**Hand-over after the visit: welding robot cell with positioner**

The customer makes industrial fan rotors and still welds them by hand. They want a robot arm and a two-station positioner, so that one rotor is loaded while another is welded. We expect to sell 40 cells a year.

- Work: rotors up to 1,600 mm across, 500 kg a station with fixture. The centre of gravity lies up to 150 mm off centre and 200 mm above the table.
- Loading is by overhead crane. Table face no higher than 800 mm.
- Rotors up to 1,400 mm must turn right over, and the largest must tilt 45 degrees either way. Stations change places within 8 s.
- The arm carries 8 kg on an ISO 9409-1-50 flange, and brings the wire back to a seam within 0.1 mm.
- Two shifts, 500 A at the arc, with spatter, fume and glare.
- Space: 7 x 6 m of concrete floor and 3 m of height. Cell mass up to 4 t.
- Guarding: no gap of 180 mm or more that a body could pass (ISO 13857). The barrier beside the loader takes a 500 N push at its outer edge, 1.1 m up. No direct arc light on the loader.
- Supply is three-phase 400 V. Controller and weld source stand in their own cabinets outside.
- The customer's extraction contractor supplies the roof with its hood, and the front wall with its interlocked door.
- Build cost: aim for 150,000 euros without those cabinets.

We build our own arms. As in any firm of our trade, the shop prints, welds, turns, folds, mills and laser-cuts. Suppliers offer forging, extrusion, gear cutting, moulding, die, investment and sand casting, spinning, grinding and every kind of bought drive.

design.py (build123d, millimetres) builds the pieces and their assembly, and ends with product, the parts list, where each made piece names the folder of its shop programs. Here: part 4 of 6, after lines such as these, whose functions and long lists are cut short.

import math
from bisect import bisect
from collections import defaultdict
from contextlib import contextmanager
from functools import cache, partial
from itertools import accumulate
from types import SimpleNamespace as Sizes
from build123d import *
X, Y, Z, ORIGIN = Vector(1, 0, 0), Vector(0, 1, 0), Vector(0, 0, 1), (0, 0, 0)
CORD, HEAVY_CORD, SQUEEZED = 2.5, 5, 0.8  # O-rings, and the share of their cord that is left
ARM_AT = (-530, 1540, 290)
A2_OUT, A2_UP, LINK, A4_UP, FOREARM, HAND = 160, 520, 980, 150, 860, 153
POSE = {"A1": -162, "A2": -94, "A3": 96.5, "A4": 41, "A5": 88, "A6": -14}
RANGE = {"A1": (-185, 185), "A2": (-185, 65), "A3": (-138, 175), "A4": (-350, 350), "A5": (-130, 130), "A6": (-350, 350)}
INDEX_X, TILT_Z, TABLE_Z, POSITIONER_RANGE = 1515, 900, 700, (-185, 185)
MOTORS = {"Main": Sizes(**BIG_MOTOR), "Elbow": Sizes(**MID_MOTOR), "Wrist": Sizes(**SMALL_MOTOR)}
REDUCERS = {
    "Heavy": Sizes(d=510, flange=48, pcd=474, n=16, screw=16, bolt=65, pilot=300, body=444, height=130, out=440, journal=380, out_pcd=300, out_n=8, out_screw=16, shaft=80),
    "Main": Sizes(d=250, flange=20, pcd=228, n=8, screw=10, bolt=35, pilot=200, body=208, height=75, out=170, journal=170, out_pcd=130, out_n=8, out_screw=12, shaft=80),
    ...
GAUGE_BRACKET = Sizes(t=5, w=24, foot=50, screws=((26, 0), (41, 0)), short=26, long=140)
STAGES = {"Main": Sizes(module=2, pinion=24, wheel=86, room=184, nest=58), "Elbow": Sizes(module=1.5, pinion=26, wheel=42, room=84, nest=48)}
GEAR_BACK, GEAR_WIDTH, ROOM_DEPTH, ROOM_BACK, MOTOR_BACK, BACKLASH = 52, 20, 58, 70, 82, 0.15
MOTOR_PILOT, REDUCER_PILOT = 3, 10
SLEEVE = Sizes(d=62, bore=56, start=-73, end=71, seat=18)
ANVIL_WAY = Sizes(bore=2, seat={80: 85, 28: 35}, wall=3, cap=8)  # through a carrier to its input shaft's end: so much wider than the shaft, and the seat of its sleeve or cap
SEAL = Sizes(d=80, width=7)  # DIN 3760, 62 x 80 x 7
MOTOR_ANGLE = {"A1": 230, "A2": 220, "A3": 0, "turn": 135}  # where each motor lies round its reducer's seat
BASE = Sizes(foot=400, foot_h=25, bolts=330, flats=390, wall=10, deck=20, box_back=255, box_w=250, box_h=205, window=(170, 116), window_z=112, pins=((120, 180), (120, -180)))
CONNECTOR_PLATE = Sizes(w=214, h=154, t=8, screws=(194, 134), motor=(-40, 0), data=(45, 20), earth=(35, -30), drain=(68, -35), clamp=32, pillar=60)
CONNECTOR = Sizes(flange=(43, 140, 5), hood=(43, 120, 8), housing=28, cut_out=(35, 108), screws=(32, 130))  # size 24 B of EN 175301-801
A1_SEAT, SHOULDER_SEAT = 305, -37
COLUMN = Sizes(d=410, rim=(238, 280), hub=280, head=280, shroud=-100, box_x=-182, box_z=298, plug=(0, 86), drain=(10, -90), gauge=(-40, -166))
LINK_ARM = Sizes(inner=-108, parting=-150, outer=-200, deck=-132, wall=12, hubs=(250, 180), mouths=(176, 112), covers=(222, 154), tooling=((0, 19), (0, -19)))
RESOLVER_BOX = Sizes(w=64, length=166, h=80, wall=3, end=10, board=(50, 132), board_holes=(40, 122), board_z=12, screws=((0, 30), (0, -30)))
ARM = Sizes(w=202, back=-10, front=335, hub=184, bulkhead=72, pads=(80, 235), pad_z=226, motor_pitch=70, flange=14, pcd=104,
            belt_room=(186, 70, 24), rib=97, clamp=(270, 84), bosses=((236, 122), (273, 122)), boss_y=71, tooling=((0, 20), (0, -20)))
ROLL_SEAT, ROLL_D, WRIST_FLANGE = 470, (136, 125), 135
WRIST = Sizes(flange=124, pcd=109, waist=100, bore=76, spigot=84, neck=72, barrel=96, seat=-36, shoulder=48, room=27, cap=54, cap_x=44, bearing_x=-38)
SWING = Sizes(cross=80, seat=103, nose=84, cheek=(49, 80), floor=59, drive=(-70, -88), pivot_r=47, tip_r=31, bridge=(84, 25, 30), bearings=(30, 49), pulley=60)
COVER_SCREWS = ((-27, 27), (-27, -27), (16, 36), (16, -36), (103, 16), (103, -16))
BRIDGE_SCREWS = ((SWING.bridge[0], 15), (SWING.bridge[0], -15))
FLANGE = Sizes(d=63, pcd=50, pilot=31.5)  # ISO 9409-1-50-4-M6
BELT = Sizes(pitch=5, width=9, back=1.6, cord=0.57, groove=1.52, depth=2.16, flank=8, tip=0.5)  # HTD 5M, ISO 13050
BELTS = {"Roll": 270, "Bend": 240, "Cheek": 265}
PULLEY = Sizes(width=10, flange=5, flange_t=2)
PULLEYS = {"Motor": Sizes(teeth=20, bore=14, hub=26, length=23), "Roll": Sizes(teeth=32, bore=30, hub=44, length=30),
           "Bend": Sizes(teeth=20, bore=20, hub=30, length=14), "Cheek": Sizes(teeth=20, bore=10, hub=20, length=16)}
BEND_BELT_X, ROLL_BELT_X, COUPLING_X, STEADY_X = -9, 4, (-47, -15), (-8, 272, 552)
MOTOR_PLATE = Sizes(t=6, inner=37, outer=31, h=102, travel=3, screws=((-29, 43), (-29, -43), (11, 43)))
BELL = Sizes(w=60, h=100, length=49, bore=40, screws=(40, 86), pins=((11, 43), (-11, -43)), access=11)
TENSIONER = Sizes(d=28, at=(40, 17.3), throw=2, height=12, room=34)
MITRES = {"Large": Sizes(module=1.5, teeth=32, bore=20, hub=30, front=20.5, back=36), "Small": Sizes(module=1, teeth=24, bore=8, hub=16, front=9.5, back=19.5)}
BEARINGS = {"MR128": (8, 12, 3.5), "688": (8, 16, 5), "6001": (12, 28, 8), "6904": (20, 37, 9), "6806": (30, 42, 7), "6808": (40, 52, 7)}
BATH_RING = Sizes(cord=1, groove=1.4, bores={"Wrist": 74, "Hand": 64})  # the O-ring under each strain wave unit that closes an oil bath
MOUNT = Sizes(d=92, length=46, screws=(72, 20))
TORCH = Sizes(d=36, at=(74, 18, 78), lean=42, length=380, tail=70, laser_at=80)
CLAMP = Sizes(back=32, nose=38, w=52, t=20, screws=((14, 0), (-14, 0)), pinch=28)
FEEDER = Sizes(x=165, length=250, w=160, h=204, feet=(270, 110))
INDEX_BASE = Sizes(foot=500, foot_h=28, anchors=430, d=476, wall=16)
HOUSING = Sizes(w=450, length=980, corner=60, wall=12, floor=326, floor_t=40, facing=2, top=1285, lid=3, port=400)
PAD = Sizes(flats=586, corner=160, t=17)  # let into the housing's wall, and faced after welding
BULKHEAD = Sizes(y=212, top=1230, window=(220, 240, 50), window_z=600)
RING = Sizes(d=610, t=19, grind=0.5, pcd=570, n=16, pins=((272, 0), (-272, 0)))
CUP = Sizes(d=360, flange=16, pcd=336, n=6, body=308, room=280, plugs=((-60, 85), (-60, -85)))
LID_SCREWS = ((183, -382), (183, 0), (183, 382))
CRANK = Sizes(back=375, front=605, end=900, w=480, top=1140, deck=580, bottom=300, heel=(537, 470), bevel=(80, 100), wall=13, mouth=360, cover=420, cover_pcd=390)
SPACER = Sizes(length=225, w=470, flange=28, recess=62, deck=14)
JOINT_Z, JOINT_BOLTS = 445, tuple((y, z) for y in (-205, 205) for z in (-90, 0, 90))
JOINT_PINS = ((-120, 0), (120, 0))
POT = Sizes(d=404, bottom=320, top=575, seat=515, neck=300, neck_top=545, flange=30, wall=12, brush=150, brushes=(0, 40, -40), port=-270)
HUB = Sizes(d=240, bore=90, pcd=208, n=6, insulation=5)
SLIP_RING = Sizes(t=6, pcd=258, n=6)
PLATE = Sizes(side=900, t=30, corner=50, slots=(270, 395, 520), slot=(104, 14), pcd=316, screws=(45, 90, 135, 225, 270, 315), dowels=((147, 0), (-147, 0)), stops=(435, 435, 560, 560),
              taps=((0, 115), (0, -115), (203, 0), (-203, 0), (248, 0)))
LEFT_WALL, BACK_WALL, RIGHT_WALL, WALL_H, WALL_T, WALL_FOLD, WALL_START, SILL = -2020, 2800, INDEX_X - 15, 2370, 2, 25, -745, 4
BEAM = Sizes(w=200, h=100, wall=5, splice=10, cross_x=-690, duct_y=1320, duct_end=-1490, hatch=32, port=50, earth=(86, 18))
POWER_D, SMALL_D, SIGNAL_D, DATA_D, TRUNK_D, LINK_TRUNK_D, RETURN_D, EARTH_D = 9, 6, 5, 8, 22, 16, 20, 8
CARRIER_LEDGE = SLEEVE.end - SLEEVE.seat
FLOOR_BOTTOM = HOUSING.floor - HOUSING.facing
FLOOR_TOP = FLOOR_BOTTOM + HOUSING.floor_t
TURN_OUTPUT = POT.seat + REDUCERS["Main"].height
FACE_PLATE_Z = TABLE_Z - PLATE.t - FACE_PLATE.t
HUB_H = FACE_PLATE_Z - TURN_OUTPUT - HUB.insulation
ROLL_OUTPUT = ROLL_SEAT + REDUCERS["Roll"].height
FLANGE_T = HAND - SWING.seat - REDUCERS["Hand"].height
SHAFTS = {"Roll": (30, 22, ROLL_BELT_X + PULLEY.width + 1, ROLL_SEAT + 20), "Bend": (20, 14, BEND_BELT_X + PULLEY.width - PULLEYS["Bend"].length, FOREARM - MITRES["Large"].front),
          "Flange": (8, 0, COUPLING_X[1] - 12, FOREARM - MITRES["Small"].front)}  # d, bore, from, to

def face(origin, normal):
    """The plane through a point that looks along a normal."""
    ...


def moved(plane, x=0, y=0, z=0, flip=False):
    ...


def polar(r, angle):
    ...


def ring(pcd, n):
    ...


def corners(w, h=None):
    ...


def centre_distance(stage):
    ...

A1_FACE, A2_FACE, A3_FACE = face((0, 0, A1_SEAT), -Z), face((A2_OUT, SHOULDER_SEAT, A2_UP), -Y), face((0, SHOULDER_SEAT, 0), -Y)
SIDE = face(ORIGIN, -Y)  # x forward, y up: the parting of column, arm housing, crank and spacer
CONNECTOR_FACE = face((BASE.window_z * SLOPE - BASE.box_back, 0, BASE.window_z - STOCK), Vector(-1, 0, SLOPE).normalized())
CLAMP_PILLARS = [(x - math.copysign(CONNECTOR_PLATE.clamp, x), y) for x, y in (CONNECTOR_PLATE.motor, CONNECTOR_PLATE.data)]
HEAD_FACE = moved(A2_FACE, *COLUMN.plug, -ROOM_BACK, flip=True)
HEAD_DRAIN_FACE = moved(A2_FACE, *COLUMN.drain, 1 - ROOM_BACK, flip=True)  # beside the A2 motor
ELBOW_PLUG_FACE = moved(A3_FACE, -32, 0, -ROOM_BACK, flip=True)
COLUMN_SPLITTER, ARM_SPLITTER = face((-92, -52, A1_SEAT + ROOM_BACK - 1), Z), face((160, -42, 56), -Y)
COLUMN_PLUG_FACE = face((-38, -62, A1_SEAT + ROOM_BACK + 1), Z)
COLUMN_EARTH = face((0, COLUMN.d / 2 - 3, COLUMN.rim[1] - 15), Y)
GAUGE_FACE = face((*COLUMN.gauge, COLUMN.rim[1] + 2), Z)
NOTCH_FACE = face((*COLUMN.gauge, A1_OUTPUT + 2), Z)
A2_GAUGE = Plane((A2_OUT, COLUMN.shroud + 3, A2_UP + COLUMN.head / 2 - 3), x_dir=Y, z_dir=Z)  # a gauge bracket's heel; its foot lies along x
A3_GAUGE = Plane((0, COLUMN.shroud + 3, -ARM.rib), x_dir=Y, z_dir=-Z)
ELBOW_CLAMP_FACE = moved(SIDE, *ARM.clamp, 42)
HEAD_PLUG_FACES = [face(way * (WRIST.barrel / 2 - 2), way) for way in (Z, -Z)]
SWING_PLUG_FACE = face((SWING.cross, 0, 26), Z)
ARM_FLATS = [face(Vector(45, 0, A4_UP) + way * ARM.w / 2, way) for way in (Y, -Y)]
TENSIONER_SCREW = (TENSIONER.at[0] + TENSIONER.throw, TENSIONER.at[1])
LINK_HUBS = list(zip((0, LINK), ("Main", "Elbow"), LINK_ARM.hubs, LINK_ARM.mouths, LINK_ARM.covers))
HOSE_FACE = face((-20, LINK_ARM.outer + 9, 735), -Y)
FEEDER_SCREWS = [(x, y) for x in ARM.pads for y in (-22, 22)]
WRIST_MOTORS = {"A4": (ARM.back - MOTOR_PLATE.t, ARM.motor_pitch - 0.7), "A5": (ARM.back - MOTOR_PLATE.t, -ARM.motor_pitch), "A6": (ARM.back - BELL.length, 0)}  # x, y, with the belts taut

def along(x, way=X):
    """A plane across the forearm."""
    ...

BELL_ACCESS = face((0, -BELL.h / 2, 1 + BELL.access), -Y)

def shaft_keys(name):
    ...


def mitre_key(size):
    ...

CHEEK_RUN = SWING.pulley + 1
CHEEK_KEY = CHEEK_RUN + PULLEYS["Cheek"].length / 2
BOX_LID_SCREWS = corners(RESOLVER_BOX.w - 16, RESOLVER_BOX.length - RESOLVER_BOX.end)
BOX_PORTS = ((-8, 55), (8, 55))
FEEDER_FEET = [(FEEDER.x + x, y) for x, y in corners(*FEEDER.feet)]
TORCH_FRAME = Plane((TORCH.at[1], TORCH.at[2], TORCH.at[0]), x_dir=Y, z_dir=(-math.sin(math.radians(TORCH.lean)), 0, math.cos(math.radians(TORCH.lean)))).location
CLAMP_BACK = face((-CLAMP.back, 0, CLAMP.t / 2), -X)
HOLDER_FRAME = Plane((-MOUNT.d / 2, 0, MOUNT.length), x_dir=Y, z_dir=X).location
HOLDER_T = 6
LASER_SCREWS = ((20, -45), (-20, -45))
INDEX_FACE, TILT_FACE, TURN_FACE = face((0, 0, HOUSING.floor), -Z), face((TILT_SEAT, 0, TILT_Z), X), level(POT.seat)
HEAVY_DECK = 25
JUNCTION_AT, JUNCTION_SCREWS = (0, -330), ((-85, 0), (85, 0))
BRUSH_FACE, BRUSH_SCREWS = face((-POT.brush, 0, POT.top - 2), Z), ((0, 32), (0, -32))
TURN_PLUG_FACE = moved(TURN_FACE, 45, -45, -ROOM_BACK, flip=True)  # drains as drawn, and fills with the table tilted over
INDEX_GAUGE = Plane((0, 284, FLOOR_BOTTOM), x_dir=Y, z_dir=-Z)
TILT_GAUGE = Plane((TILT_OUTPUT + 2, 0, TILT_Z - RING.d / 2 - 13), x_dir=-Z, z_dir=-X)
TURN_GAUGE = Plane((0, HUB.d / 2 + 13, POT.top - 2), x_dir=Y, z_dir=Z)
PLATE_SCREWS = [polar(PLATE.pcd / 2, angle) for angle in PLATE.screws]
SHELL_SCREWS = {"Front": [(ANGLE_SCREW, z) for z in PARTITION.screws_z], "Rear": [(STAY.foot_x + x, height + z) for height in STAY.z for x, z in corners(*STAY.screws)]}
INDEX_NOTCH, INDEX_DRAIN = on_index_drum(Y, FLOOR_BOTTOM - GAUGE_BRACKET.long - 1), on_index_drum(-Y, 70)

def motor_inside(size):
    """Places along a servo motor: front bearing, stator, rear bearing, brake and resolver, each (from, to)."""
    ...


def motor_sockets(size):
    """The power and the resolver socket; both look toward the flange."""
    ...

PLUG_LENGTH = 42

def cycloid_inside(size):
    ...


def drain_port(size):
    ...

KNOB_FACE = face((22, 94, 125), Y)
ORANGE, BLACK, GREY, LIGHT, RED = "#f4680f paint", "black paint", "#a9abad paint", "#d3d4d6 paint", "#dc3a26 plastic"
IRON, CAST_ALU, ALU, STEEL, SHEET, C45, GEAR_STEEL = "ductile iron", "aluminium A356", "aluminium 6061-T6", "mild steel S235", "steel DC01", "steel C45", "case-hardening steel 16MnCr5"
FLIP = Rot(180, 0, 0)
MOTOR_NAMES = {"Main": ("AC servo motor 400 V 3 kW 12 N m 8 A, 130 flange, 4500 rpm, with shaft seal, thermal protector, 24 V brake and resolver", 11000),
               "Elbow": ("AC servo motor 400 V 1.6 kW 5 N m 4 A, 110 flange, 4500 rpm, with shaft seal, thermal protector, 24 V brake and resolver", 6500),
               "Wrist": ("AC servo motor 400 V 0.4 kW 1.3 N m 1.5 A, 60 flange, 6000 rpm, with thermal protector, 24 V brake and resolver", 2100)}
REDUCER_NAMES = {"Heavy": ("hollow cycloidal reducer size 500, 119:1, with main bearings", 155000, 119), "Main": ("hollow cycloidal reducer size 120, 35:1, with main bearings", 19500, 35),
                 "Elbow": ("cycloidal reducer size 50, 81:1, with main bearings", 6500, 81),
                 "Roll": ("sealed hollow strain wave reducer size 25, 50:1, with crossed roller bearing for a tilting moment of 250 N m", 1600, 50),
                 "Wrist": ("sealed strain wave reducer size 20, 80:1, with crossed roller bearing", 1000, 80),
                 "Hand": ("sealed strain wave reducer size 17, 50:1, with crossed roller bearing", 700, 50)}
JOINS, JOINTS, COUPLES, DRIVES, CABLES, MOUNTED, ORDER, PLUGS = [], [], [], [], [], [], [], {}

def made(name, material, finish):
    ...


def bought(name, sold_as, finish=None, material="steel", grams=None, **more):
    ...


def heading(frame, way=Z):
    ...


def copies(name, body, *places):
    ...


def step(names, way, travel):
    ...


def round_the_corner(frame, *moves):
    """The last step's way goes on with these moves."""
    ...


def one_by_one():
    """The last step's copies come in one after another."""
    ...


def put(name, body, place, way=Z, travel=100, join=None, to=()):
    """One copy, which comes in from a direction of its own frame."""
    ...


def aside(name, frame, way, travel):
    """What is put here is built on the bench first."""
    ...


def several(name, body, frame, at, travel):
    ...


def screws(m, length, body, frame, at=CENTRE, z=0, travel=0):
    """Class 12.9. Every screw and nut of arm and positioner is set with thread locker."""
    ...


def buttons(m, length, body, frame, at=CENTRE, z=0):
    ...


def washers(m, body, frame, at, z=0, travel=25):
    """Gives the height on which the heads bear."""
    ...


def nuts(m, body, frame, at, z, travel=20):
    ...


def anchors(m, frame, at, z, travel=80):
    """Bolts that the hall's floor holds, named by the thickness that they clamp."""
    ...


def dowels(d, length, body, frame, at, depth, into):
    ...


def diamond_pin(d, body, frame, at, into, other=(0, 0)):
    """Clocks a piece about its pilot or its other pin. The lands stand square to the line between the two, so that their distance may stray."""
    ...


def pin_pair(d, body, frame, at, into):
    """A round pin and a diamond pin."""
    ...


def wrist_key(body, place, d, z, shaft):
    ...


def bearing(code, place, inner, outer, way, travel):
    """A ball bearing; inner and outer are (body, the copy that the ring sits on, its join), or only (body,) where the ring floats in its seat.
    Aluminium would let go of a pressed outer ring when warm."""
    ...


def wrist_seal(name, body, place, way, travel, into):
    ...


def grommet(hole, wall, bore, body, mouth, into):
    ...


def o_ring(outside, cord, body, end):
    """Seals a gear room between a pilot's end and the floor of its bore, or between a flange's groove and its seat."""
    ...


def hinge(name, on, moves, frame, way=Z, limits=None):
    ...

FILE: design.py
def arm_range(axis):
    return [limit - POSE[axis] for limit in RANGE[axis]]


def motor(axis, size, body, place, shaft, turning=None):
    """A servo motor with its flange on a place and its shaft turned to another. Gives the rotor."""
    (sold_as, grams), inside, turning = MOTOR_NAMES[size], motor_inside(size), turning or f"{axis} rotor"
    part = lambda name, finish, material, share: bought(f"{size} motor {name}", sold_as, finish, material, round(share * grams))
    stator = copies(part("stator", "copper", "steel", 0.4), body, place)
    rotor = copies(part("rotor", "steel", "steel", 0.2), turning, shaft)
    step(copies(part("case", BLACK, "aluminium", 0.24), body, place) + stator + rotor
         + copies(part("bearing", "steel", "steel", 0.01), body, place, place * Pos(0, 0, inside.rear[1] - inside.front[1]))
         + copies(part("brake", "blackened steel", "steel", 0.12), body, place) + copies(part("resolver", "brass", "steel", 0.02), body, place), heading(place, -Z), 100)
    DRIVES.append({"joint": axis, "by": stator + rotor, "brake": True, **RATINGS[axis.split()[0]]})
    return rotor[0]


def fasten_motor(axis, size, body, place):
    m = MOTORS[size]
    screws(m.screw, {"A4": 10, "A5": 10, "A6": 12}.get(axis, 25), body, place * FLIP, ring(m.pcd, 4), m.flange, m.length + 20)
    one_by_one()
    sockets = [place * socket for socket in motor_sockets(size)]
    step(copies(bought(f"Plug M{m.plug}", f"keyed round plug M{m.plug} for motor or resolver lead, 630 V", "nickel", "zinc", 4 * m.plug), body, *sockets), heading(place), 12)
    round_the_corner(place, X * (m.plug + 8))
    PLUGS[axis] = [socket * Pos(0, 0, PLUG_LENGTH) for socket in sockets]


def reducer_part(size, name, share, finish="steel", material="steel"):
    sold_as, grams, _ = REDUCER_NAMES[size]
    return bought(f"{size} reducer {name}", sold_as, finish, material, round(share * grams))


def stage_of(size):
    return "Elbow" if size == "Elbow" else "Main"


def cycloid(axis, size, seat, angle, case_body, out_body, sleeved=True, out=None):
    """A cycloidal reducer with its centre wheel, screwed to its seat; out is the seat as the output stands turned.
    The wheel is pressed on while the input shaft stands on an anvil in the carrier's centre, which a sleeve or cap then closes."""
    out = out or seat
    u, inside, turned_to, shaft_body = REDUCERS[size], cycloid_inside(size), seat * Rot(0, 0, angle), f"{axis} input"
    with aside(f"{axis} reducer", seat, Z, 200):
        carrier = copies(reducer_part(size, "carrier", 0.37), out_body, out)
        shaft = copies(reducer_part(size, "input shaft", 0.01 if size == "Heavy" else 0.06), shaft_body, turned_to)
        step(copies(reducer_part(size, "case", 0.35, "#4a4c50 paint"), case_body, seat) + carrier + shaft
             + copies(reducer_part(size, "disc", 0.08, "blackened steel"), out_body, out * Pos(0, 0, inside.room[0] + 0.25), out * Pos(0, 0, sum(inside.room) / 2 + 0.25) * Rot(0, 0, 180))
             + copies(reducer_part(size, "bearing", 0.03, "chrome"), case_body, *(seat * Pos(0, 0, z) for z in inside.bearings))
             + copies(reducer_part(size, "seal", 0.003, "black rubber", "rubber NBR"), case_body, seat * Pos(0, 0, inside.top - 6)), heading(seat), 100)
        wheel = put(made(f"{stage_of(size)} centre wheel", GEAR_STEEL, "steel"), shaft_body, turned_to * Pos(0, 0, -GEAR_BACK), -Z, 40, "press", shaft)
        if sleeved:
            put(made("Cable sleeve", C45, "steel"), out_body, seat, Z, u.height - SLEEVE.start + 10, "glue", carrier)
        else:
            cap = bought("Elbow carrier cap" if size == "Elbow" else "Carrier cap", f"rubber-clad sealing cap {ANVIL_WAY.seat[u.shaft]} x {ANVIL_WAY.cap}", "black rubber", "rubber NBR")
            put(cap, out_body, seat * Pos(0, 0, CARRIER_LEDGE), Z, 40, "press", carrier)
        if axis in ("A1", "index"):  # these hang output down, and drain through a hose
            put(bought("Drain nipple", "hose nipple M10x1 with sealing ring, long", "brass", "brass"), out_body, out * drain_port(size).location, travel=20)
        elif size != "Elbow":
            oil_plug(10, out_body, out * drain_port(size).location)
        o_ring(u.pilot, HEAVY_CORD if size == "Heavy" else CORD, case_body, seat * Pos(0, 0, -REDUCER_PILOT) * FLIP)
    screws(u.screw, u.bolt, case_body, seat, ring(u.pcd, u.n), u.flange, u.height + 20)
    hinge(shaft_body, case_body, shaft_body, seat * Pos(0, 0, 15))
    COUPLES.append({"follows": shaft_body, "drive": axis, "ratio": -REDUCER_NAMES[size][2], "between": shaft + carrier, "unit": True})
    return wheel


def shaft_seal(body, seat, into):
    put(bought("Shaft seal", "radial shaft seal DIN 3760 62 x 80 x 7", "black rubber", "rubber NBR", 25), body, seat * Pos(0, 0, -ROOM_DEPTH - SEAL.width), Z, 150, "press", into)


def pinion_drive(axis, stage, body, seat, angle, clock, wheel):
    """The motor of a spur stage, with its pinion."""
    s, m, rotor_body = STAGES[stage], MOTORS[stage], f"{axis} rotor"
    centre = seat * Pos(*polar(centre_distance(stage), angle), -MOTOR_BACK)
    place, shaft = centre * Rot(0, 0, clock), centre * Rot(0, 0, angle + 180 / s.pinion)
    with aside(f"{axis} motor", seat, -Z, 70):
        rotor = motor(axis, stage, body, place, shaft)
        pinion = put(made(f"{stage} pinion", GEAR_STEEL, "steel"), rotor_body, shaft * Pos(0, 0, m.reach - GEAR_WIDTH), Z, 30, "glue", rotor)
        o_ring(m.pilot, CORD, body, place * Pos(0, 0, MOTOR_PILOT))
    if axis == "index":
        round_the_corner(seat, -X * 30)
    fasten_motor(axis, stage, body, place)
    hinge(rotor_body, body, rotor_body, centre * Pos(0, 0, -10))
    COUPLES.append({"follows": rotor_body, "drive": f"{axis} input", "ratio": -s.wheel / s.pinion, "between": [pinion, wheel]})


def mitre(size, body, place, shaft):
    """Keyed, and bonded so that the key has no play."""
    gear = MITRES[size]
    sold_as = f"hardened and ground Zerol mitre gear module {gear.module}, {gear.teeth} teeth, with keyway, for 20 m/s in oil"
    return put(bought(f"{size} mitre gear", sold_as, "steel"), body, place, -Z, 30, "glue", shaft)


def strain_wave(axis, size, seat, case_body, out_body, out, stub=None):
    """A strain wave unit, screwed to its seat; stub is (shaft, mitre gear, the gear's place). Gives the wave generator or that gear."""
    u, shaft_body = REDUCERS[size], f"{axis} input"
    with aside(f"{axis} reducer", seat, Z, 60):
        wave, cup = copies(reducer_part(size, "wave generator", 0.15), shaft_body, seat), copies(reducer_part(size, "flexspline", 0.25), out_body, out)
        unit = copies(reducer_part(size, "circular spline", 0.46), case_body, seat) + cup + copies(reducer_part(size, "bearing", 0.09, "chrome"), case_body, seat * Pos(0, 0, 24))
        input_bearing = copies(reducer_part(size, "input bearing", 0.05, "chrome"), case_body, seat)
        step(unit if stub else unit + wave + input_bearing, heading(seat), 50)
        last = wave[0]
        if stub:  # the wave generator comes loose, and takes its shaft on the press before it goes in
            name, gear, place = stub
            with aside(f"{axis} wave generator", seat, -Z, 40):
                step(wave, heading(seat), 50)
                shaft = put(made(name, C45, "steel"), shaft_body, place, -Z, 40, "press", wave)
            step(input_bearing, heading(seat, -Z), 40)
            wrist_key(shaft_body, place, MITRES[gear].bore, mitre_key(gear), shaft)
            last = mitre(gear, shaft_body, place, shaft)
            o_ring(BATH_RING.bores[size] + 2 * BATH_RING.cord, BATH_RING.cord, case_body, seat * Pos(0, 0, SQUEEZED * BATH_RING.cord) * FLIP)
    screws(u.screw, u.bolt, case_body, seat, ring(u.pcd, u.n), u.flange, 50)
    hinge(shaft_body, case_body, shaft_body, seat * Pos(0, 0, 5))
    COUPLES.append({"follows": shaft_body, "drive": axis, "ratio": -REDUCER_NAMES[size][2], "between": wave + cup, "unit": True})
    return last


def pulley(name, body, place, shaft, way, travel=30):
    """Keyed, and bonded so that the key has no play."""
    return put(made(f"{name} pulley", ALU, "aluminium"), body, place, way, travel, "glue", shaft)


def belt(name, body, place, way, travel):
    return put(bought(f"{name} belt", f"toothed belt HTD {BELTS[name]}-5M-{BELT.width}", "black rubber", "rubber", 10), body, place, way, travel)


def zeroing_gauge(body, place):
    put(bought("Zeroing gauge", "mastering cartridge M10x1 with a sprung pin, stroke 8", "zinc steel"), body, place, travel=20)


def gauge_bracket(length, body, seat):
    g = GAUGE_BRACKET
    put(made(f"{length.title()} gauge bracket", STEEL, ORANGE), body, seat * moved(SIDE, z=-g.w / 2).location, Y, 20)
    buttons(6, 16, body, seat, g.screws, g.t)
    zeroing_gauge(body, seat * face((g.t, 0, getattr(g, length)), X).location)


def notch_pillar(place):
    put(bought("Notch pillar", "hardened mastering notch on an M8 pillar", "zinc steel"), "frame", place, travel=15)


def drain_tap(place):
    put(bought("Drain tap", "oil drain valve M10x1 with hose tail and cap", "brass", "brass"), "frame", place, travel=25)


def output_screws(size, length, body, seat, deck, travel=0):
    u = REDUCERS[size]
    screws(u.out_screw, length, body, seat, ring(u.out_pcd, u.out_n), u.height + deck, travel)


def oil_plug(m, body, place):
    put(bought(f"Oil plug M{m}", f"magnetic oil plug M{m} with sealing ring", "zinc steel" if m < 18 else ORANGE), body, place, travel=15)


# N m and degrees a second at each joint: the lesser of the reducer's rating and what the motor gives through it.
# The A6 motor turns with A5 as well as with A4, and the controller makes up for both; one is named
RATINGS = {"A1": dict(rated=1200, peak=2950, speed=200), "A2": dict(rated=1200, peak=2950, speed=175), "A3": dict(rated=490, peak=1225, speed=190),
           "A4": dict(rated=44, peak=96, speed=430), "A5": {"rated": 44, "peak": 96, "speed": 430, "with": "A4"}, "A6": {"rated": 21, "peak": 44, "speed": 630, "with": "A4"},
           "index": dict(rated=4000, peak=12000, speed=35), "tilt": dict(rated=4000, peak=12000, speed=60), "turn": dict(rated=1200, peak=2950, speed=110)}

BASE_FRAME = Pos(*ARM_AT)
COLUMN_FRAME = BASE_FRAME * Rot(0, 0, POSE["A1"])
LINK_FRAME = COLUMN_FRAME * Pos(A2_OUT, 0, A2_UP) * Rot(0, POSE["A2"] + 90, 0)
ARM_FRAME = LINK_FRAME * Pos(0, 0, LINK) * Rot(0, POSE["A3"] - 90, 0)
WRIST_FRAME = ARM_FRAME * Pos(FOREARM, 0, A4_UP) * Rot(POSE["A4"], 0, 0)
SWING_FRAME = WRIST_FRAME * Rot(0, POSE["A5"], 0)
FLANGE_FRAME = SWING_FRAME * face((HAND, 0, 0), X).location * Rot(0, 0, POSE["A6"])
INDEX_FRAME = Pos(INDEX_X, 0, 0)
STATIONS = {"inside": INDEX_FRAME * Rot(0, 0, 180), "outside": INDEX_FRAME}
CONNECTORS = BASE_FRAME * CONNECTOR_FACE.location * Rot(0, 0, 180)

BOX_FRAME = COLUMN_FRAME * Pos(COLUMN.box_x, 0, COLUMN.box_z)
FEEDER_FRAME = ARM_FRAME * Pos(FEEDER.x, 0, ARM.pad_z + 6)
BEAM_EARTH = face((LEFT_WALL + WALL_FOLD + BEAM.earth[0], -BEAM.w / 2, BEAM.h / 2 + BEAM.earth[1]), -Y).location
WORLD = Location()


def build_foot():
    """Base and column, joined on the bench through the A1 reducer."""
    seat, c = COLUMN_FRAME * A1_FACE.location, CONNECTOR_PLATE
    pin_pair(12, "frame", BASE_FRAME, [(x, -y) for x, y in BASE.pins], "Pedestal top-1")
    with aside("foot", BASE_FRAME, Z, 60):
        column = put(made("Rotating column", IRON, ORANGE), "column", COLUMN_FRAME)
        shaft_seal("column", seat, column)
        wheel = cycloid("A1", "Main", seat, MOTOR_ANGLE["A1"], "column", "frame", True, BASE_FRAME * A1_FACE.location)
        with aside("base", BASE_FRAME, -Z, 120):
            put(made("Base", IRON, BLACK), "frame", BASE_FRAME)
            notch_pillar(BASE_FRAME * NOTCH_FACE.location)
        output_screws("Main", 35, "frame", BASE_FRAME * A1_FACE.location, BASE.deck, 250)
    screws(20, 50, "frame", BASE_FRAME, corners(BASE.bolts), BASE.foot_h)
    hinge("A1", "frame", "column", COLUMN_FRAME * Pos(0, 0, A1_SEAT - 40), Z, arm_range("A1"))
    pinion_drive("A1", "Main", "column", seat, MOTOR_ANGLE["A1"], -90, wheel)
    oil_plug(10, "column", COLUMN_FRAME * COLUMN_PLUG_FACE.location)
    with aside("connector plate", CONNECTORS, Z, 90):
        put(made("Connector plate", STEEL, BLACK), "frame", CONNECTORS)
        for d, (x, y) in zip((TRUNK_D, DATA_D), CLAMP_PILLARS):
            put(bought(f"Cable clamp {d}", f"rubber-lined cable clamp {d} on an M8 pillar", "zinc steel"), "frame", CONNECTORS * Pos(x, y) * FLIP * Rot(0, 0, 180 * (x < 0)), travel=20)
    buttons(6, 16, "frame", CONNECTORS, corners(*c.screws), c.t)
    connector = "modular heavy-duty connector size 24 B with hood, 830 V: 6 poles 40 A, 12 poles 16 A, 24 poles 10 A, and earth"
    put(bought("Motor connector", connector, GREY, "aluminium", 370), "frame", CONNECTORS * Pos(*c.motor, c.t), travel=40)
    screws(4, 10, "frame", CONNECTORS * Pos(*c.motor), corners(*CONNECTOR.screws), c.t + 4, 100)
    put(bought("Connector hood", connector, GREY, "aluminium", 380), "frame", CONNECTORS * Pos(*c.motor, c.t + CONNECTOR.housing), travel=40)
    drain_tap(CONNECTORS * Pos(*c.drain, c.t))
    put(bought("Data connector", "keyed round data connector M20, 24 V", "nickel", "zinc", 90), "frame", CONNECTORS * Pos(*c.data, c.t), travel=20)
    buttons(8, 12, "frame", CONNECTORS, [c.earth], c.t)
    zeroing_gauge("column", COLUMN_FRAME * GAUGE_FACE.location)
    buttons(5, 8, "column", COLUMN_FRAME * COLUMN_EARTH.location)
    put(bought("Column splitter", "moulded harness distributor, 6 motors, 630 V 40 A", "black plastic", "PA6", 350), "column", COLUMN_FRAME * COLUMN_SPLITTER.location, travel=20)

    b = RESOLVER_BOX
    box = put(made("Resolver box", "PA12", BLACK), "column", BOX_FRAME)
    for way, d in ((Y, SIGNAL_D), (-Y, DATA_D)):
        for x, z in BOX_PORTS:
            grommet(12, b.wall, d, "column", BOX_FRAME * face(Vector(x, 0, z) + way * b.length / 2, way).location, box)
    several(bought("Wide washer M6", "wide washer ISO 7093, 6.4 x 18", "zinc steel"), "column", BOX_FRAME * Pos(0, 0, 4), b.screws, 90)
    buttons(6, 12, "column", BOX_FRAME, b.screws, 5.6)
    tapping = bought("Tapping screw", "TAPPING 2.9x9.5")
    put(made("Resolver board", "FR4", "green"), "column", BOX_FRAME * Pos(0, 0, b.board_z))
    several(tapping, "column", BOX_FRAME * Pos(0, 0, b.board_z + 1.6), corners(*b.board_holes), 90)
    put(made("Resolver lid", SHEET, BLACK), "column", BOX_FRAME * Pos(0, 0, b.h), travel=20)
    several(tapping, "column", BOX_FRAME * Pos(0, 0, b.h + 2), BOX_LID_SCREWS, 15)


def build_shoulder_and_elbow():
    shoulder, elbow = COLUMN_FRAME * A2_FACE.location, ARM_FRAME * A3_FACE.location
    wheel = cycloid("A2", "Main", shoulder, MOTOR_ANGLE["A2"], "column", "link arm", False, LINK_FRAME * A3_FACE.location)
    pinion_drive("A2", "Main", "column", shoulder, MOTOR_ANGLE["A2"], -90, wheel)
    oil_plug(18, "column", COLUMN_FRAME * HEAD_FACE.location)
    oil_plug(10, "column", COLUMN_FRAME * HEAD_DRAIN_FACE.location)
    gauge_bracket("short", "column", COLUMN_FRAME * A2_GAUGE.location)
    hubs = {size: LINK_FRAME * Pos(0, 0, z) * A3_FACE.location for z, size, *_ in LINK_HUBS}
    with aside("link", LINK_FRAME, -Y, 100):
        link = put(made("Link arm", CAST_ALU, ORANGE), "link arm", LINK_FRAME)
        for size, hub in hubs.items():
            u = REDUCERS[size]
            diamond_pin(u.out_screw, "link arm", hub * Pos(0, 0, u.height) * FLIP, (-u.out_pcd / 2, 0), link)

    def fasten_hub(size, length):
        u = REDUCERS[size]
        heads = washers(u.out_screw, "link arm", hubs[size], ring(u.out_pcd, u.out_n), SHOULDER_SEAT - LINK_ARM.deck, 80)
        output_screws(size, length, "link arm", hubs[size], heads - u.height, 110)
    fasten_hub("Main", 40)
    hinge("A2", "column", "link arm", LINK_FRAME * Pos(0, -80, 0), Y, arm_range("A2"))
    with aside("elbow", ARM_FRAME, Y, 60):
        put(made("Arm housing", CAST_ALU, ORANGE), "arm", ARM_FRAME)
        wheel = cycloid("A3", "Elbow", elbow, MOTOR_ANGLE["A3"], "arm", "link arm", False, hubs["Elbow"])
        gauge_bracket("short", "arm", ARM_FRAME * A3_GAUGE.location)
    fasten_hub("Elbow", 35)
    hinge("A3", "link arm", "arm", ARM_FRAME * Pos(0, -80, 0), Y, arm_range("A3"))
    pinion_drive("A3", "Elbow", "arm", elbow, MOTOR_ANGLE["A3"], 0, wheel)
    oil_plug(10, "arm", ARM_FRAME * ELBOW_PLUG_FACE.location)
    for flat in ARM_FLATS:
        for x, y in ARM.tooling:
            put(bought("Hole plug", "push-in plug 7", ORANGE, "LDPE"), "arm", ARM_FRAME * moved(flat, x, y, -7).location, Z, 15, "press", "Arm housing-1")
    put(bought("Arm splitter", "moulded harness distributor, 4 motors, 630 V 16 A", "black plastic", "PA6", 120), "arm", ARM_FRAME * ARM_SPLITTER.location, travel=20)
    clamp = bought("Harness clamp", "rubber-lined twin cable clamp 16 and 8 on an M8 pillar", "zinc steel")  # holds the harness where the link arm never comes
    put(clamp, "arm", ARM_FRAME * ELBOW_CLAMP_FACE.location * Rot(0, 0, -90), travel=20)
    for name, (z, _, _, _, d) in zip(("Shoulder cover", "Elbow cover"), LINK_HUBS):
        place = LINK_FRAME * face((0, LINK_ARM.outer, z), -Y).location
        cover = put(made(name, "aluminium 5052-H32", ORANGE), "link arm", place, travel=20)
        buttons(5, 12, "link arm", place, ring(d - 20, 4), 3)
        put(bought("Cable grip", "slit strain relief grommet for cables of 16 and 8, in a 50 hole", "black rubber", "rubber NBR"), "link arm", place * Pos(0, 0, 3), Z, 15, "snap", cover)
    put(bought("Hose ring", "hose holder 52 with M10 stud", "black plastic", "PA6", 60), "link arm", LINK_FRAME * HOSE_FACE.location * Rot(0, 0, 90), travel=20)


def cartridge(name, place, on, housing):
    """A cross shaft with its mitre gear, and the gear room's seal between its bearings. Gives shaft and gear."""
    with aside(name, place, Z, 90):
        shaft = put(made("Cross shaft", C45, "steel"), name, place)
        wrist_seal("Cross", on, place * Pos(0, 0, SWING.bearings[0] + 10), Z, 45, housing)
        for z, way in zip(SWING.bearings, (-Z, Z)):
            bearing("6001", place * Pos(0, 0, z), (name, shaft, "press"), (on, housing, "glue"), way, 45)
        wrist_key(name, place, MITRES["Small"].bore, mitre_key("Small"), shaft)
        gear = mitre("Small", name, place, shaft)
    hinge(name, on, name, place * Pos(0, 0, 42))
    return shaft, gear


def on_axis(x, y=0, turn=0):
    return ARM_FRAME * moved(along(x), y).location * Rot(0, 0, turn)


def long_shaft(name, body, turn=0):
    """Gives the shaft, and what puts its rear (0) or front (1) key in."""
    d, bore, start, _ = SHAFTS[name]
    place = on_axis(start, turn=turn)
    shaft = put(made(f"{name} shaft", "hardened shaft steel" if bore else C45, "steel"), body, place)
    return shaft, lambda end: wrist_key(body, place, d, shaft_keys(name)[end], shaft)


def inner_shafts(head):
    """Each is located at its mitre gear by a bearing and a shim, and floats in its other bearings. Gives both shafts and both gears."""
    rearward, large, small = WRIST_FRAME * face(ORIGIN, -X).location, MITRES["Large"], MITRES["Small"]
    wrist_seal("Bend", "wrist", rearward * Pos(0, 0, BEARINGS["6904"][2] + 1 - WRIST.bearing_x), -Z, 110, head)
    with aside("inner shafts", rearward, -Z, 950):
        bend, bend_key = long_shaft("Bend", "bend shaft", POSE["A4"])
        bearing("6904", rearward * Pos(0, 0, -WRIST.bearing_x), ("bend shaft", bend, "glue"), ("wrist", head, "glue"), -Z, 40)
        put(bought("Gear shim", "ground spacer ring 20 x 25 x 2", "steel"), "bend shaft", rearward * Pos(0, 0, large.back), -Z, 30)
        bend_key(1)
        bend_gear = mitre("Large", "bend shaft", rearward, bend)
        with aside("innermost shaft", rearward, -Z, 900):
            flange, flange_key = long_shaft("Flange", "flange shaft", POSE["A4"])
            for x in STEADY_X[::-1]:  # spans of 280 put the thin shaft's whirl above 12000 rpm
                steady = bearing("MR128", on_axis(x), ("flange shaft", flange, "glue"), ("bend shaft",), -Z, x + 40)
                damper = bought("Damping ring", "rubber bearing sleeve 12 x 14 x 3.5", "black rubber", "rubber NBR")
                put(damper, "bend shaft", on_axis(x), -Z, x + 40, "press", [steady, bend])
            wrist_seal("Flange", "bend shaft", rearward * Pos(0, 0, large.front + BEARINGS["688"][2] + 1), -Z, 30, bend)
            bearing("688", rearward * Pos(0, 0, large.front), ("flange shaft", flange, "glue"), ("bend shaft", bend, "glue"), -Z, 30)
            put(bought("Small gear shim", "ground spacer ring 8 x 10 x 1", "steel"), "flange shaft", rearward * Pos(0, 0, small.back), -Z, 20)
            flange_key(1)
            flange_gear = mitre("Small", "flange shaft", rearward, flange)
    for name, z in (("bend shaft", 42), ("flange shaft", 23)):
        hinge(name, "wrist", name, rearward * Pos(0, 0, z))
    bearing("6904", on_axis(ROLL_BELT_X), ("bend shaft", bend, "glue"), ("A4 input",), -Z, 50)
    for fit_key in (bend_key, flange_key):
        fit_key(0)
        round_the_corner(rearward, Z * 40)
    return bend, flange, bend_gear, flange_gear


def belt_motor(axis, name, wheel_place, way):
    """The A4 or A5 motor on its sliding plate. It goes on 3 inward, with the belt slack, and is drawn outward until the span gives 1 under 4 N."""
    (x, y), rotor_body = WRIST_MOTORS[axis], f"{axis} rotor"
    place, side = on_axis(x, y), math.copysign(1, y)
    if axis == "A4":
        loop = belt(name, "arm", on_axis(ROLL_BELT_X), -Z, 60)
    with aside(f"{axis} motor", place, -Z, 60):
        rotor = motor(axis, "Wrist", "arm", place * Rot(0, 0, -90), place)
        put(made("Motor plate", STEEL, ORANGE), "arm", place if side > 0 else on_axis(ARM.back, y) * Rot(0, 180, 0), side * Z, 40)
        fasten_motor(axis, "Wrist", "arm", place * Rot(0, 0, -90))
        if axis == "A5":
            loop = belt(name, "arm", on_axis(BEND_BELT_X), Z, 40)
        wheel = pulley("Motor", rotor_body, wheel_place, rotor, way)
    back, at = ARM_FRAME * along(ARM.back, -X).location, [(side * (ARM.motor_pitch + u), -v) for u, v in MOTOR_PLATE.screws]
    screws(5, 16, "arm", back, at, washers(5, "arm", back, at, MOTOR_PLATE.t))
    hinge(rotor_body, "arm", rotor_body, place * Pos(0, 0, -8))
    return wheel, loop


def build_wrist():
    """Three motors behind the elbow drive the wrist through shafts that run one inside the other. The mitre gears run in sealed oil baths."""
    roll, across = on_axis(ROLL_SEAT), face(ORIGIN, Y).location
    half_tooth = {size: Rot(0, 0, 180 / gear.teeth) for size, gear in MITRES.items()}

    put(made("Roll gear housing", ALU, ORANGE), "arm", on_axis(ARM.front))
    screws(8, 25, "arm", on_axis(ARM.front), ring(ARM.pcd, 4), 12, 160)
    wave = strain_wave("A4", "Roll", roll, "arm", "wrist", roll * Rot(0, 0, POSE["A4"]))
    with aside("roll shaft", roll, -Z, 520):
        shaft, roll_key = long_shaft("Roll", "A4 input")
        bearing("6806", on_axis(ARM.bulkhead), ("A4 input", shaft, "glue"), ("arm", "Arm housing-1", "glue"), -Z, 80)
        roll_key(0)
        roll_pulley = pulley("Roll", "A4 input", on_axis(ROLL_BELT_X), shaft, -Z)
    JOINS.append([shaft, wave, "press"])
    with aside("forearm tube", roll, Z, 100):
        tube = put(made("Wrist tube", CAST_ALU, ORANGE), "wrist", WRIST_FRAME * Pos(-FOREARM, 0, 0))
        bearing("6904", on_axis(ROLL_OUTPUT), ("bend shaft",), ("wrist", tube, "glue"), -Z, 60)
    output_screws("Roll", 20, "wrist", roll * Rot(0, 0, POSE["A4"]), 12, 240)
    hinge("A4", "arm", "wrist", on_axis(ROLL_SEAT + 28), Z, arm_range("A4"))

    head = put(made("Wrist head", CAST_ALU, ORANGE), "wrist", WRIST_FRAME, X)
    screws(6, 20, "wrist", WRIST_FRAME * face((10 - WRIST_FLANGE, 0, 0), X).location * Rot(0, 0, 45), ring(WRIST.pcd, 4))
    one_by_one()
    bend_shaft, flange_shaft, bend_gear, flange_gear = inner_shafts(head)
    put(bought("Sealing cap", "rubber-clad sealing cap 54 x 6", ORANGE, "rubber NBR", 20), "wrist", WRIST_FRAME * face((WRIST.cap_x - 6, 0, 0), X).location, Z, 20, "press", head)
    bend_face = face((0, WRIST.seat, 0), -Y).location
    driven = strain_wave("A5", "Wrist", WRIST_FRAME * bend_face, "wrist", "swing frame", SWING_FRAME * bend_face, ("Bend input shaft", "Large", WRIST_FRAME * SIDE.location * half_tooth["Large"]))
    apex, nose = SWING_FRAME * Pos(SWING.cross, 0, 0), SWING_FRAME * face((SWING.seat, 0, 0), X).location
    ends = {"cross shaft": WRIST_FRAME * across * half_tooth["Small"], "cheek shaft": apex * across * half_tooth["Small"]}
    cross_shaft, cross_gear = cartridge("cross shaft", ends["cross shaft"], "wrist", head)
    for port in HEAD_PLUG_FACES:
        oil_plug(10, "wrist", WRIST_FRAME * port.location)

    with aside("swing", SWING_FRAME, Y, 160):
        frame = put(made("Swing frame", CAST_ALU, ORANGE), "swing frame", SWING_FRAME)
        bearing("6808", SWING_FRAME * across * Pos(0, 0, SWING.floor - 8), ("wrist", head, "press"), ("swing frame", frame, "glue"), Z, 40)
        dowels(6, 16, "swing frame", SWING_FRAME * face((0, SWING.drive[0], 0), -Y).location, [(SWING.bridge[0], 0)], 10, frame)
        put(bought("Sunk oil plug", "headless screw plug DIN 906 M10 x 1, with sealant", "zinc steel"), "swing frame", SWING_FRAME * SWING_PLUG_FACE.location, travel=25)
    put(made("Drive cheek", CAST_ALU, ORANGE), "swing frame", SWING_FRAME, -Y, 60)
    output_screws("Wrist", 16, "swing frame", SWING_FRAME * bend_face, 8)
    screws(8, 20, "swing frame", SWING_FRAME * face((0, SWING.drive[1] + 9, 0), -Y).location, BRIDGE_SCREWS)
    hinge("A5", "wrist", "swing frame", WRIST_FRAME, Y, arm_range("A5"))
    cheek_shaft, cheek_gear = cartridge("cheek shaft", ends["cheek shaft"], "swing frame", frame)
    hand_gear = strain_wave("A6", "Hand", nose, "swing frame", "flange", nose * Rot(0, 0, POSE["A6"]), ("Flange input shaft", "Small", apex * face(ORIGIN, X).location))
    for (body, end), shaft in zip(ends.items(), (cross_shaft, cheek_shaft)):
        put(bought("Guide washer", "belt guide washer, 36 x 10 x 1", "zinc steel"), body, end * Pos(0, 0, SWING.pulley), travel=35)
        wrist_key(body, end, PULLEYS["Cheek"].bore, CHEEK_KEY, shaft)
        round_the_corner(end, Z * 25)
    cheek_belt = belt("Cheek", "swing frame", SWING_FRAME * across * Pos(0, 0, CHEEK_RUN), Z, 35)
    cheek_pulleys = [pulley("Cheek", body, end * Pos(0, 0, CHEEK_RUN), shaft, Z) for (body, end), shaft in zip(ends.items(), (cross_shaft, cheek_shaft))]
    room = SWING_FRAME * across * Pos(0, 0, SWING.floor)
    put(bought("Tensioner", "belt tensioning roller 28 on a sealed ball bearing, with a hub 2 off centre", "steel", grams=35), "swing frame", room * Pos(*TENSIONER.at), travel=30)
    screws(5, 20, "swing frame", room, [TENSIONER_SCREW], TENSIONER.height)
    cover = SWING_FRAME * across * Pos(0, 0, SWING.cheek[1])
    put(made("Belt cover", "PA12", ORANGE), "swing frame", cover, travel=20)
    screws(4, 12, "swing frame", cover, COVER_SCREWS, 5)
    with aside("tool flange", FLANGE_FRAME, Z, 20):
        tool_flange = put(made("Tool flange", C45, "zinc steel"), "flange", FLANGE_FRAME * Pos(0, 0, -FLANGE_T))
        diamond_pin(6, "flange", FLANGE_FRAME, (FLANGE.pcd / 2, 0), tool_flange)
    output_screws("Hand", 12, "flange", nose * Rot(0, 0, POSE["A6"]), 5)
    hinge("A6", "swing frame", "flange", nose * Pos(0, 0, 28), Z, arm_range("A6"))

    roll_wheel, roll_belt = belt_motor("A4", "Roll", on_axis(ROLL_BELT_X + PULLEY.width, WRIST_MOTORS["A4"][1]) * FLIP, -Z)
    bend_wheel, bend_belt = belt_motor("A5", "Bend", on_axis(BEND_BELT_X, WRIST_MOTORS["A5"][1]), Z)
    bend_pulley = pulley("Bend", "bend shaft", on_axis(BEND_BELT_X + PULLEY.width, turn=POSE["A4"]) * FLIP, bend_shaft, Z, 40)
    back, place = ARM_FRAME * along(ARM.back, -X).location, on_axis(*WRIST_MOTORS["A6"], -90)
    pin_pair(4, "arm", back, BELL.pins, "Arm housing-1")
    put(made("Motor bell", ALU, BLACK), "arm", back * Pos(0, 0, -1), travel=200)
    screws(5, 60, "arm", back, corners(*BELL.screws), BELL.length)
    with aside("A6 motor", place, -Z, 200):
        rotor = motor("A6", "Wrist", "arm", place, on_axis(*WRIST_MOTORS["A6"], POSE["A4"]), "flange shaft")
        coupling = bought("Coupling", "bellows coupling 14 to 8 with keyed clamp hubs, 10 N m, gives 0.5 lengthwise", "aluminium", "aluminium", 40)
        put(coupling, "flange shaft", on_axis(COUPLING_X[0], turn=POSE["A4"]), Z, 30, "clamp", [rotor, flange_shaft])
    fasten_motor("A6", "Wrist", "arm", place)
    put(bought("Blanking plug", "screw plug M10", "black plastic", "PA6"), "arm", back * Pos(0, 0, -1) * BELL_ACCESS.location, travel=15)
    COUPLES.extend([{"follows": "bend shaft", "drive": "A5 input", "ratio": -1, "between": [bend_gear, driven]},
                    {"follows": "cheek shaft", "drive": "A6 input", "ratio": -1, "between": [cheek_gear, hand_gear]},
                    {"follows": "cross shaft", "drive": "cheek shaft", "between": cheek_pulleys, "belt": cheek_belt},
                    {"follows": "flange shaft", "drive": "cross shaft", "ratio": -1, "between": [flange_gear, cross_gear]},
                    {"follows": "A4 rotor", "drive": "A4 input", "between": [roll_wheel, roll_pulley], "belt": roll_belt},
                    {"follows": "A5 rotor", "drive": "bend shaft", "between": [bend_wheel, bend_pulley], "belt": bend_belt}])


def build_welding_gear():
    bracket, torch = ARM_FRAME * Pos(0, 0, ARM.pad_z), FLANGE_FRAME * TORCH_FRAME
    put(made("Feeder bracket", "aluminium 5052-H32", BLACK), "arm", bracket)
    buttons(6, 16, "arm", bracket, FEEDER_SCREWS, 6)
    feeder = "robot wire feeder, four rolls, 42 V 100 W, with gas valve"
    step(copies(bought("Feeder drive", feeder, "black plastic", "PA6", 4800), "arm", FEEDER_FRAME) + copies(bought("Feeder cover", feeder, RED, "ABS", 700), "arm", FEEDER_FRAME), heading(bracket), 30)
    put(bought("Feeder knob", "knurled knob with M10 stud", RED, "PA6", 70), "arm", FEEDER_FRAME * KNOB_FACE.location)
    screws(6, 20, "arm", bracket, FEEDER_FEET, 12)
    nuts(6, "arm", bracket, FEEDER_FEET, 0, 9)
    one_by_one()

    put(bought("Breakaway mount", "magnetic torch breakaway mount, lets go at 25 N m, with 24 V switch", "#3c3c3e paint", "aluminium", 650), "flange", FLANGE_FRAME, travel=20)
    screws(6, 20, "flange", FLANGE_FRAME, ring(FLANGE.pcd, 4), 11, 60)
    put(made("Torch holder", "aluminium 5052-H32", "aluminium"), "flange", FLANGE_FRAME * HOLDER_FRAME, Y, 20)
    screws(6, 16, "flange", FLANGE_FRAME, corners(*MOUNT.screws), MOUNT.length + HOLDER_T)
    pinch, lower = face((CLAMP.pinch, CLAMP.w / 2, CLAMP.t / 2), Y).location, torch * Pos(0, 0, TORCH.laser_at)
    clamp = put(made("Torch clamp", ALU, "aluminium"), "flange", torch, X, 20)
    screws(6, 16, "flange", torch * CLAMP_BACK.location, CLAMP.screws, HOLDER_T)
    body = put(bought("Torch body", "water-cooled MIG robot torch body, 500 A", "black plastic", "brass", 600), "flange", torch, Z, 110, "clamp", clamp)
    screws(6, 45, "flange", torch * pinch)
    put("Torch clamp", "flange", lower, Z, 50, "clamp", body)
    screws(6, 45, "flange", lower * pinch)
    plate_place = lower * CLAMP_BACK.location
    put(made("Laser bracket", "aluminium 5052-H32", "aluminium"), "flange", plate_place, travel=20)
    screws(6, 16, "flange", plate_place, CLAMP.screws, HOLDER_T)
    put(bought("Laser sensor", "line laser seam finder, 24 V 5 W", "#5a3836 paint", "aluminium", 550), "flange", plate_place * Pos(0, 0, HOLDER_T), travel=20)
    screws(6, 16, "flange", plate_place * Rot(0, 180, 0), LASER_SCREWS)
    put(bought("Torch neck", "torch neck with contact tip and gas nozzle", "chrome", "copper", 500), "flange", torch, Z, 20)


def heavy_drive(axis, seat, angle, clock, case_body, out_body):
    """A heavy reducer on one side of a plate, and the gear cup with its motor on the other."""
    wheel, cup_place = cycloid(axis, "Heavy", seat, angle, case_body, out_body), seat * Rot(0, 0, angle)
    with aside(f"{axis} cup", seat, -Z, 80):
        cup = put(made("Gear cup", IRON, BLACK), case_body, cup_place)
        shaft_seal(case_body, seat, cup)
        for x, y in CUP.plugs:
            oil_plug(10, case_body, cup_place * Pos(x, y, -ROOM_BACK) * FLIP)
    if axis == "index":  # through a tilt unit's port
        round_the_corner(WORLD, Z * (TILT_Z - HOUSING.floor - 120), X * 450)
    screws(8, 30, case_body, cup_place * FLIP, ring(CUP.pcd, CUP.n), RING.t + CUP.flange)
    pinion_drive(axis, "Main", case_body, seat, angle, clock, wheel)


def build_index():
    seat, h = INDEX_FRAME * INDEX_FACE.location, HOUSING
    with aside("index unit", WORLD, Z, 300):  # MAG welds all round; the housing is stress-relieved, and then its three seats are cut
        floor = put(made("Housing floor", STEEL, ORANGE), "housing", INDEX_FRAME * Pos(0, 0, FLOOR_BOTTOM))
        bulkheads = [put(made("Bulkhead", STEEL, ORANGE), "housing", station * moved(SIDE, 0, FLOOR_TOP, BULKHEAD.y - h.wall / 2).location, Y, 50, "weld", floor) for station in STATIONS.values()]
        shells = []
        for side, station in zip(SHELL_SCREWS, STATIONS.values()):
            shells.append(put(made(f"{side} housing shell", "structural steel S355", ORANGE), "housing", station * Pos(0, 0, FLOOR_TOP), X, 100, "weld", [floor, *bulkheads, *shells]))
            put(made("Tilt pad", STEEL, ORANGE), "housing", station * TILT_FACE.offset(-RING.t - PAD.t).location, Z, 50, "weld", [shells[-1], *bulkheads])
        put(made("Housing rim", STEEL, ORANGE), "housing", INDEX_FRAME * Pos(0, 0, h.top - h.wall), Z, 50, "weld", shells)
        heavy_drive("index", seat, 0, 90, "housing", "frame")
        gauge_bracket("long", "housing", INDEX_FRAME * INDEX_GAUGE.location)
        with aside("index base", WORLD, -Z, 120):
            MOUNTED.append(put(made("Index base", IRON, BLACK), "frame", INDEX_FRAME))
            notch_pillar(INDEX_FRAME * INDEX_NOTCH.location)
            drain_tap(INDEX_FRAME * INDEX_DRAIN.location)
        output_screws("Heavy", 45, "frame", seat, HEAVY_DECK, 220)
    anchors(20, INDEX_FRAME, corners(INDEX_BASE.anchors), INDEX_BASE.foot_h)
    one_by_one()
    hinge("index", "frame", "housing", INDEX_FRAME * Pos(0, 0, h.floor - 60), Z, POSITIONER_RANGE)
    box = INDEX_FRAME * Pos(*JUNCTION_AT, FLOOR_TOP)
    put(bought("Junction box", "terminal box for five servo axes, 630 V 41 A, with glands, a 24 V resolver converter that stores its turn counts, and an insulated 500 A stud", GREY, "aluminium", 1800), "housing", box, Z, 1000)
    screws(6, 16, "housing", box, JUNCTION_SCREWS, 6)


def build_station(name, station):
    crank, table, seat = f"{name} crank", f"{name} table", station * TILT_FACE.location
    pin_pair(12, "housing", seat * Pos(0, 0, -RING.t), RING.pins, f"Tilt pad-{list(STATIONS).index(name) + 1}")
    with aside(f"{name} tilt unit", seat, Z, 350):
        put(made("Tilt ring", STEEL, "zinc steel"), "housing", seat * Pos(0, 0, -RING.t - RING.grind))
        heavy_drive(f"tilt {name}", seat, 0, -90, "housing", crank)
    screws(12, 35, "housing", seat, ring(RING.pcd, RING.n))
    hinge(f"tilt {name}", "housing", crank, seat * Pos(0, 0, 60), Z, POSITIONER_RANGE)
    with aside(f"{name} cranked arm", station, X, 180):
        arm = put(made("Crank", IRON, ORANGE), crank, station)
        gauge_bracket("long", crank, station * TILT_GAUGE.location)
    output_screws("Heavy", 45, crank, seat, HEAVY_DECK, 260)
    cover, end = (station * face((x, 0, z), X).location for x, z in ((CRANK.front + 2, TILT_Z), (CRANK.end, JOINT_Z)))
    put(made("Crank cover", SHEET, ORANGE), crank, cover, travel=20)
    buttons(6, 12, crank, cover, ring(CRANK.cover_pcd, 4), 3)
    pin_pair(12, crank, end, JOINT_PINS, arm)
    spacer = put(made("Spacer", IRON, ORANGE), crank, station * Pos(CRANK.end, 0, JOINT_Z), X, 40)
    several(bought("Black screw M16x65", "ISO4762 M16x65", "blackened steel"), crank, end * Pos(0, 0, SPACER.flange), JOINT_BOLTS, 75)
    one_by_one()
    pin_pair(12, crank, end * Pos(0, 0, SPACER.length), JOINT_PINS, spacer)

    pot = station * Pos(INDEX_X, 0, 0)
    seat, angle = pot * TURN_FACE.location, MOTOR_ANGLE["turn"]
    with aside(f"{name} turn unit", pot, X, 60):
        housing = put(made("Turn housing", IRON, ORANGE), crank, pot)
        shaft_seal(crank, seat, housing)
        oil_plug(10, crank, pot * TURN_PLUG_FACE.location)
        grommet(24, POT.wall, RETURN_D, crank, pot * Pos(POT.port, 0, POT.neck_top), housing)
        pinion_drive(f"turn {name}", "Main", crank, seat, angle, angle + 90, cycloid(f"turn {name}", "Main", seat, angle, crank, table))
    screws(20, 55, crank, end, JOINT_BOLTS, SPACER.length + POT.flange)
    hinge(f"turn {name}", crank, table, seat * Pos(0, 0, 40), Z, POSITIONER_RANGE)
    unit = "weld current collector 200 A with sprung copper-graphite brush, in a brass holder on an insulating foot"
    for brush in (pot * Rot(0, 0, turn) * BRUSH_FACE.location for turn in POT.brushes):
        step(copies(bought("Brush holder", unit, "brass", "brass", 400), crank, brush) + copies(bought("Brush", unit, "copper", "copper", 60), crank, brush * Pos(0, 0, 50)), heading(brush), 30)
        screws(6, 16, crank, brush, BRUSH_SCREWS, 6)
    gauge_bracket("short", crank, pot * TURN_GAUGE.location)
    put(made("Insulating disc", "phenolic laminate", "brown plastic"), table, pot * Pos(0, 0, TURN_OUTPUT))
    hub, top = pot * Pos(0, 0, FACE_PLATE_Z - HUB_H), pot * Pos(0, 0, TABLE_Z)
    put(made("Table hub", C45, "steel"), table, hub)
    circle = ring(REDUCERS["Main"].out_pcd, REDUCERS["Main"].out_n)
    several(bought("Insulating bush", "insulating bush for M12 with a cupped collar, phenolic laminate", "brown plastic", "phenolic laminate"), table, hub * Pos(0, 0, HUB_H - 20), circle, 60)
    washers(12, table, hub, circle, HUB_H - 17, 30)
    output_screws("Main", 50, table, seat, HUB.insulation + HUB_H - 14.5)
    with aside(f"{name} face plate", pot, Z, 100):
        disc, under = put(made("Face plate", C45, "steel"), table, pot * Pos(0, 0, FACE_PLATE_Z)), pot * Pos(0, 0, FACE_PLATE_Z) * FLIP
        put(made("Slip ring", "copper", "copper"), table, under, travel=20)
        buttons(5, 12, table, under, ring(SLIP_RING.pcd, SLIP_RING.n), SLIP_RING.t)
    screws(12, 35, table, top, ring(HUB.pcd, HUB.n), -PLATE.t - 13)
    pin_pair(12, table, top * Pos(0, 0, -PLATE.t), PLATE.dowels, disc)
    put(made("Fixture plate", ALU, "aluminium"), table, top * Pos(0, 0, -PLATE.t) * Rot(0, 0, 180))
    screws(12, 30, table, top, PLATE_SCREWS, -13)
    stops = [polar(r, 45 + 90 * k) for k, r in enumerate(PLATE.stops)]
    several(bought("Stop bolt", "mushroom head bolt M12x45", "chrome"), table, top, stops, 60)
    washers(12, table, top * Pos(0, 0, -PLATE.t) * FLIP, [(x, -y) for x, y in stops])
    nuts(12, table, top, stops, -PLATE.t - 2.5)
    lid = station * Pos(0, 0, HOUSING.top)
    put(made("Vented lid", SHEET, ORANGE), "housing", lid, travel=20)
    buttons(8, 16, "housing", lid, LID_SCREWS, HOUSING.lid)


def seam(body, place, fold, t, heights):
    """Bolts through the folded edges of two panels that meet at a place."""
    at = [(fold - 10, z) for z in heights]
    buttons(6, 12, body, place * SIDE.location, at, t)
    nuts(6, body, place * SIDE.location, at, -t)
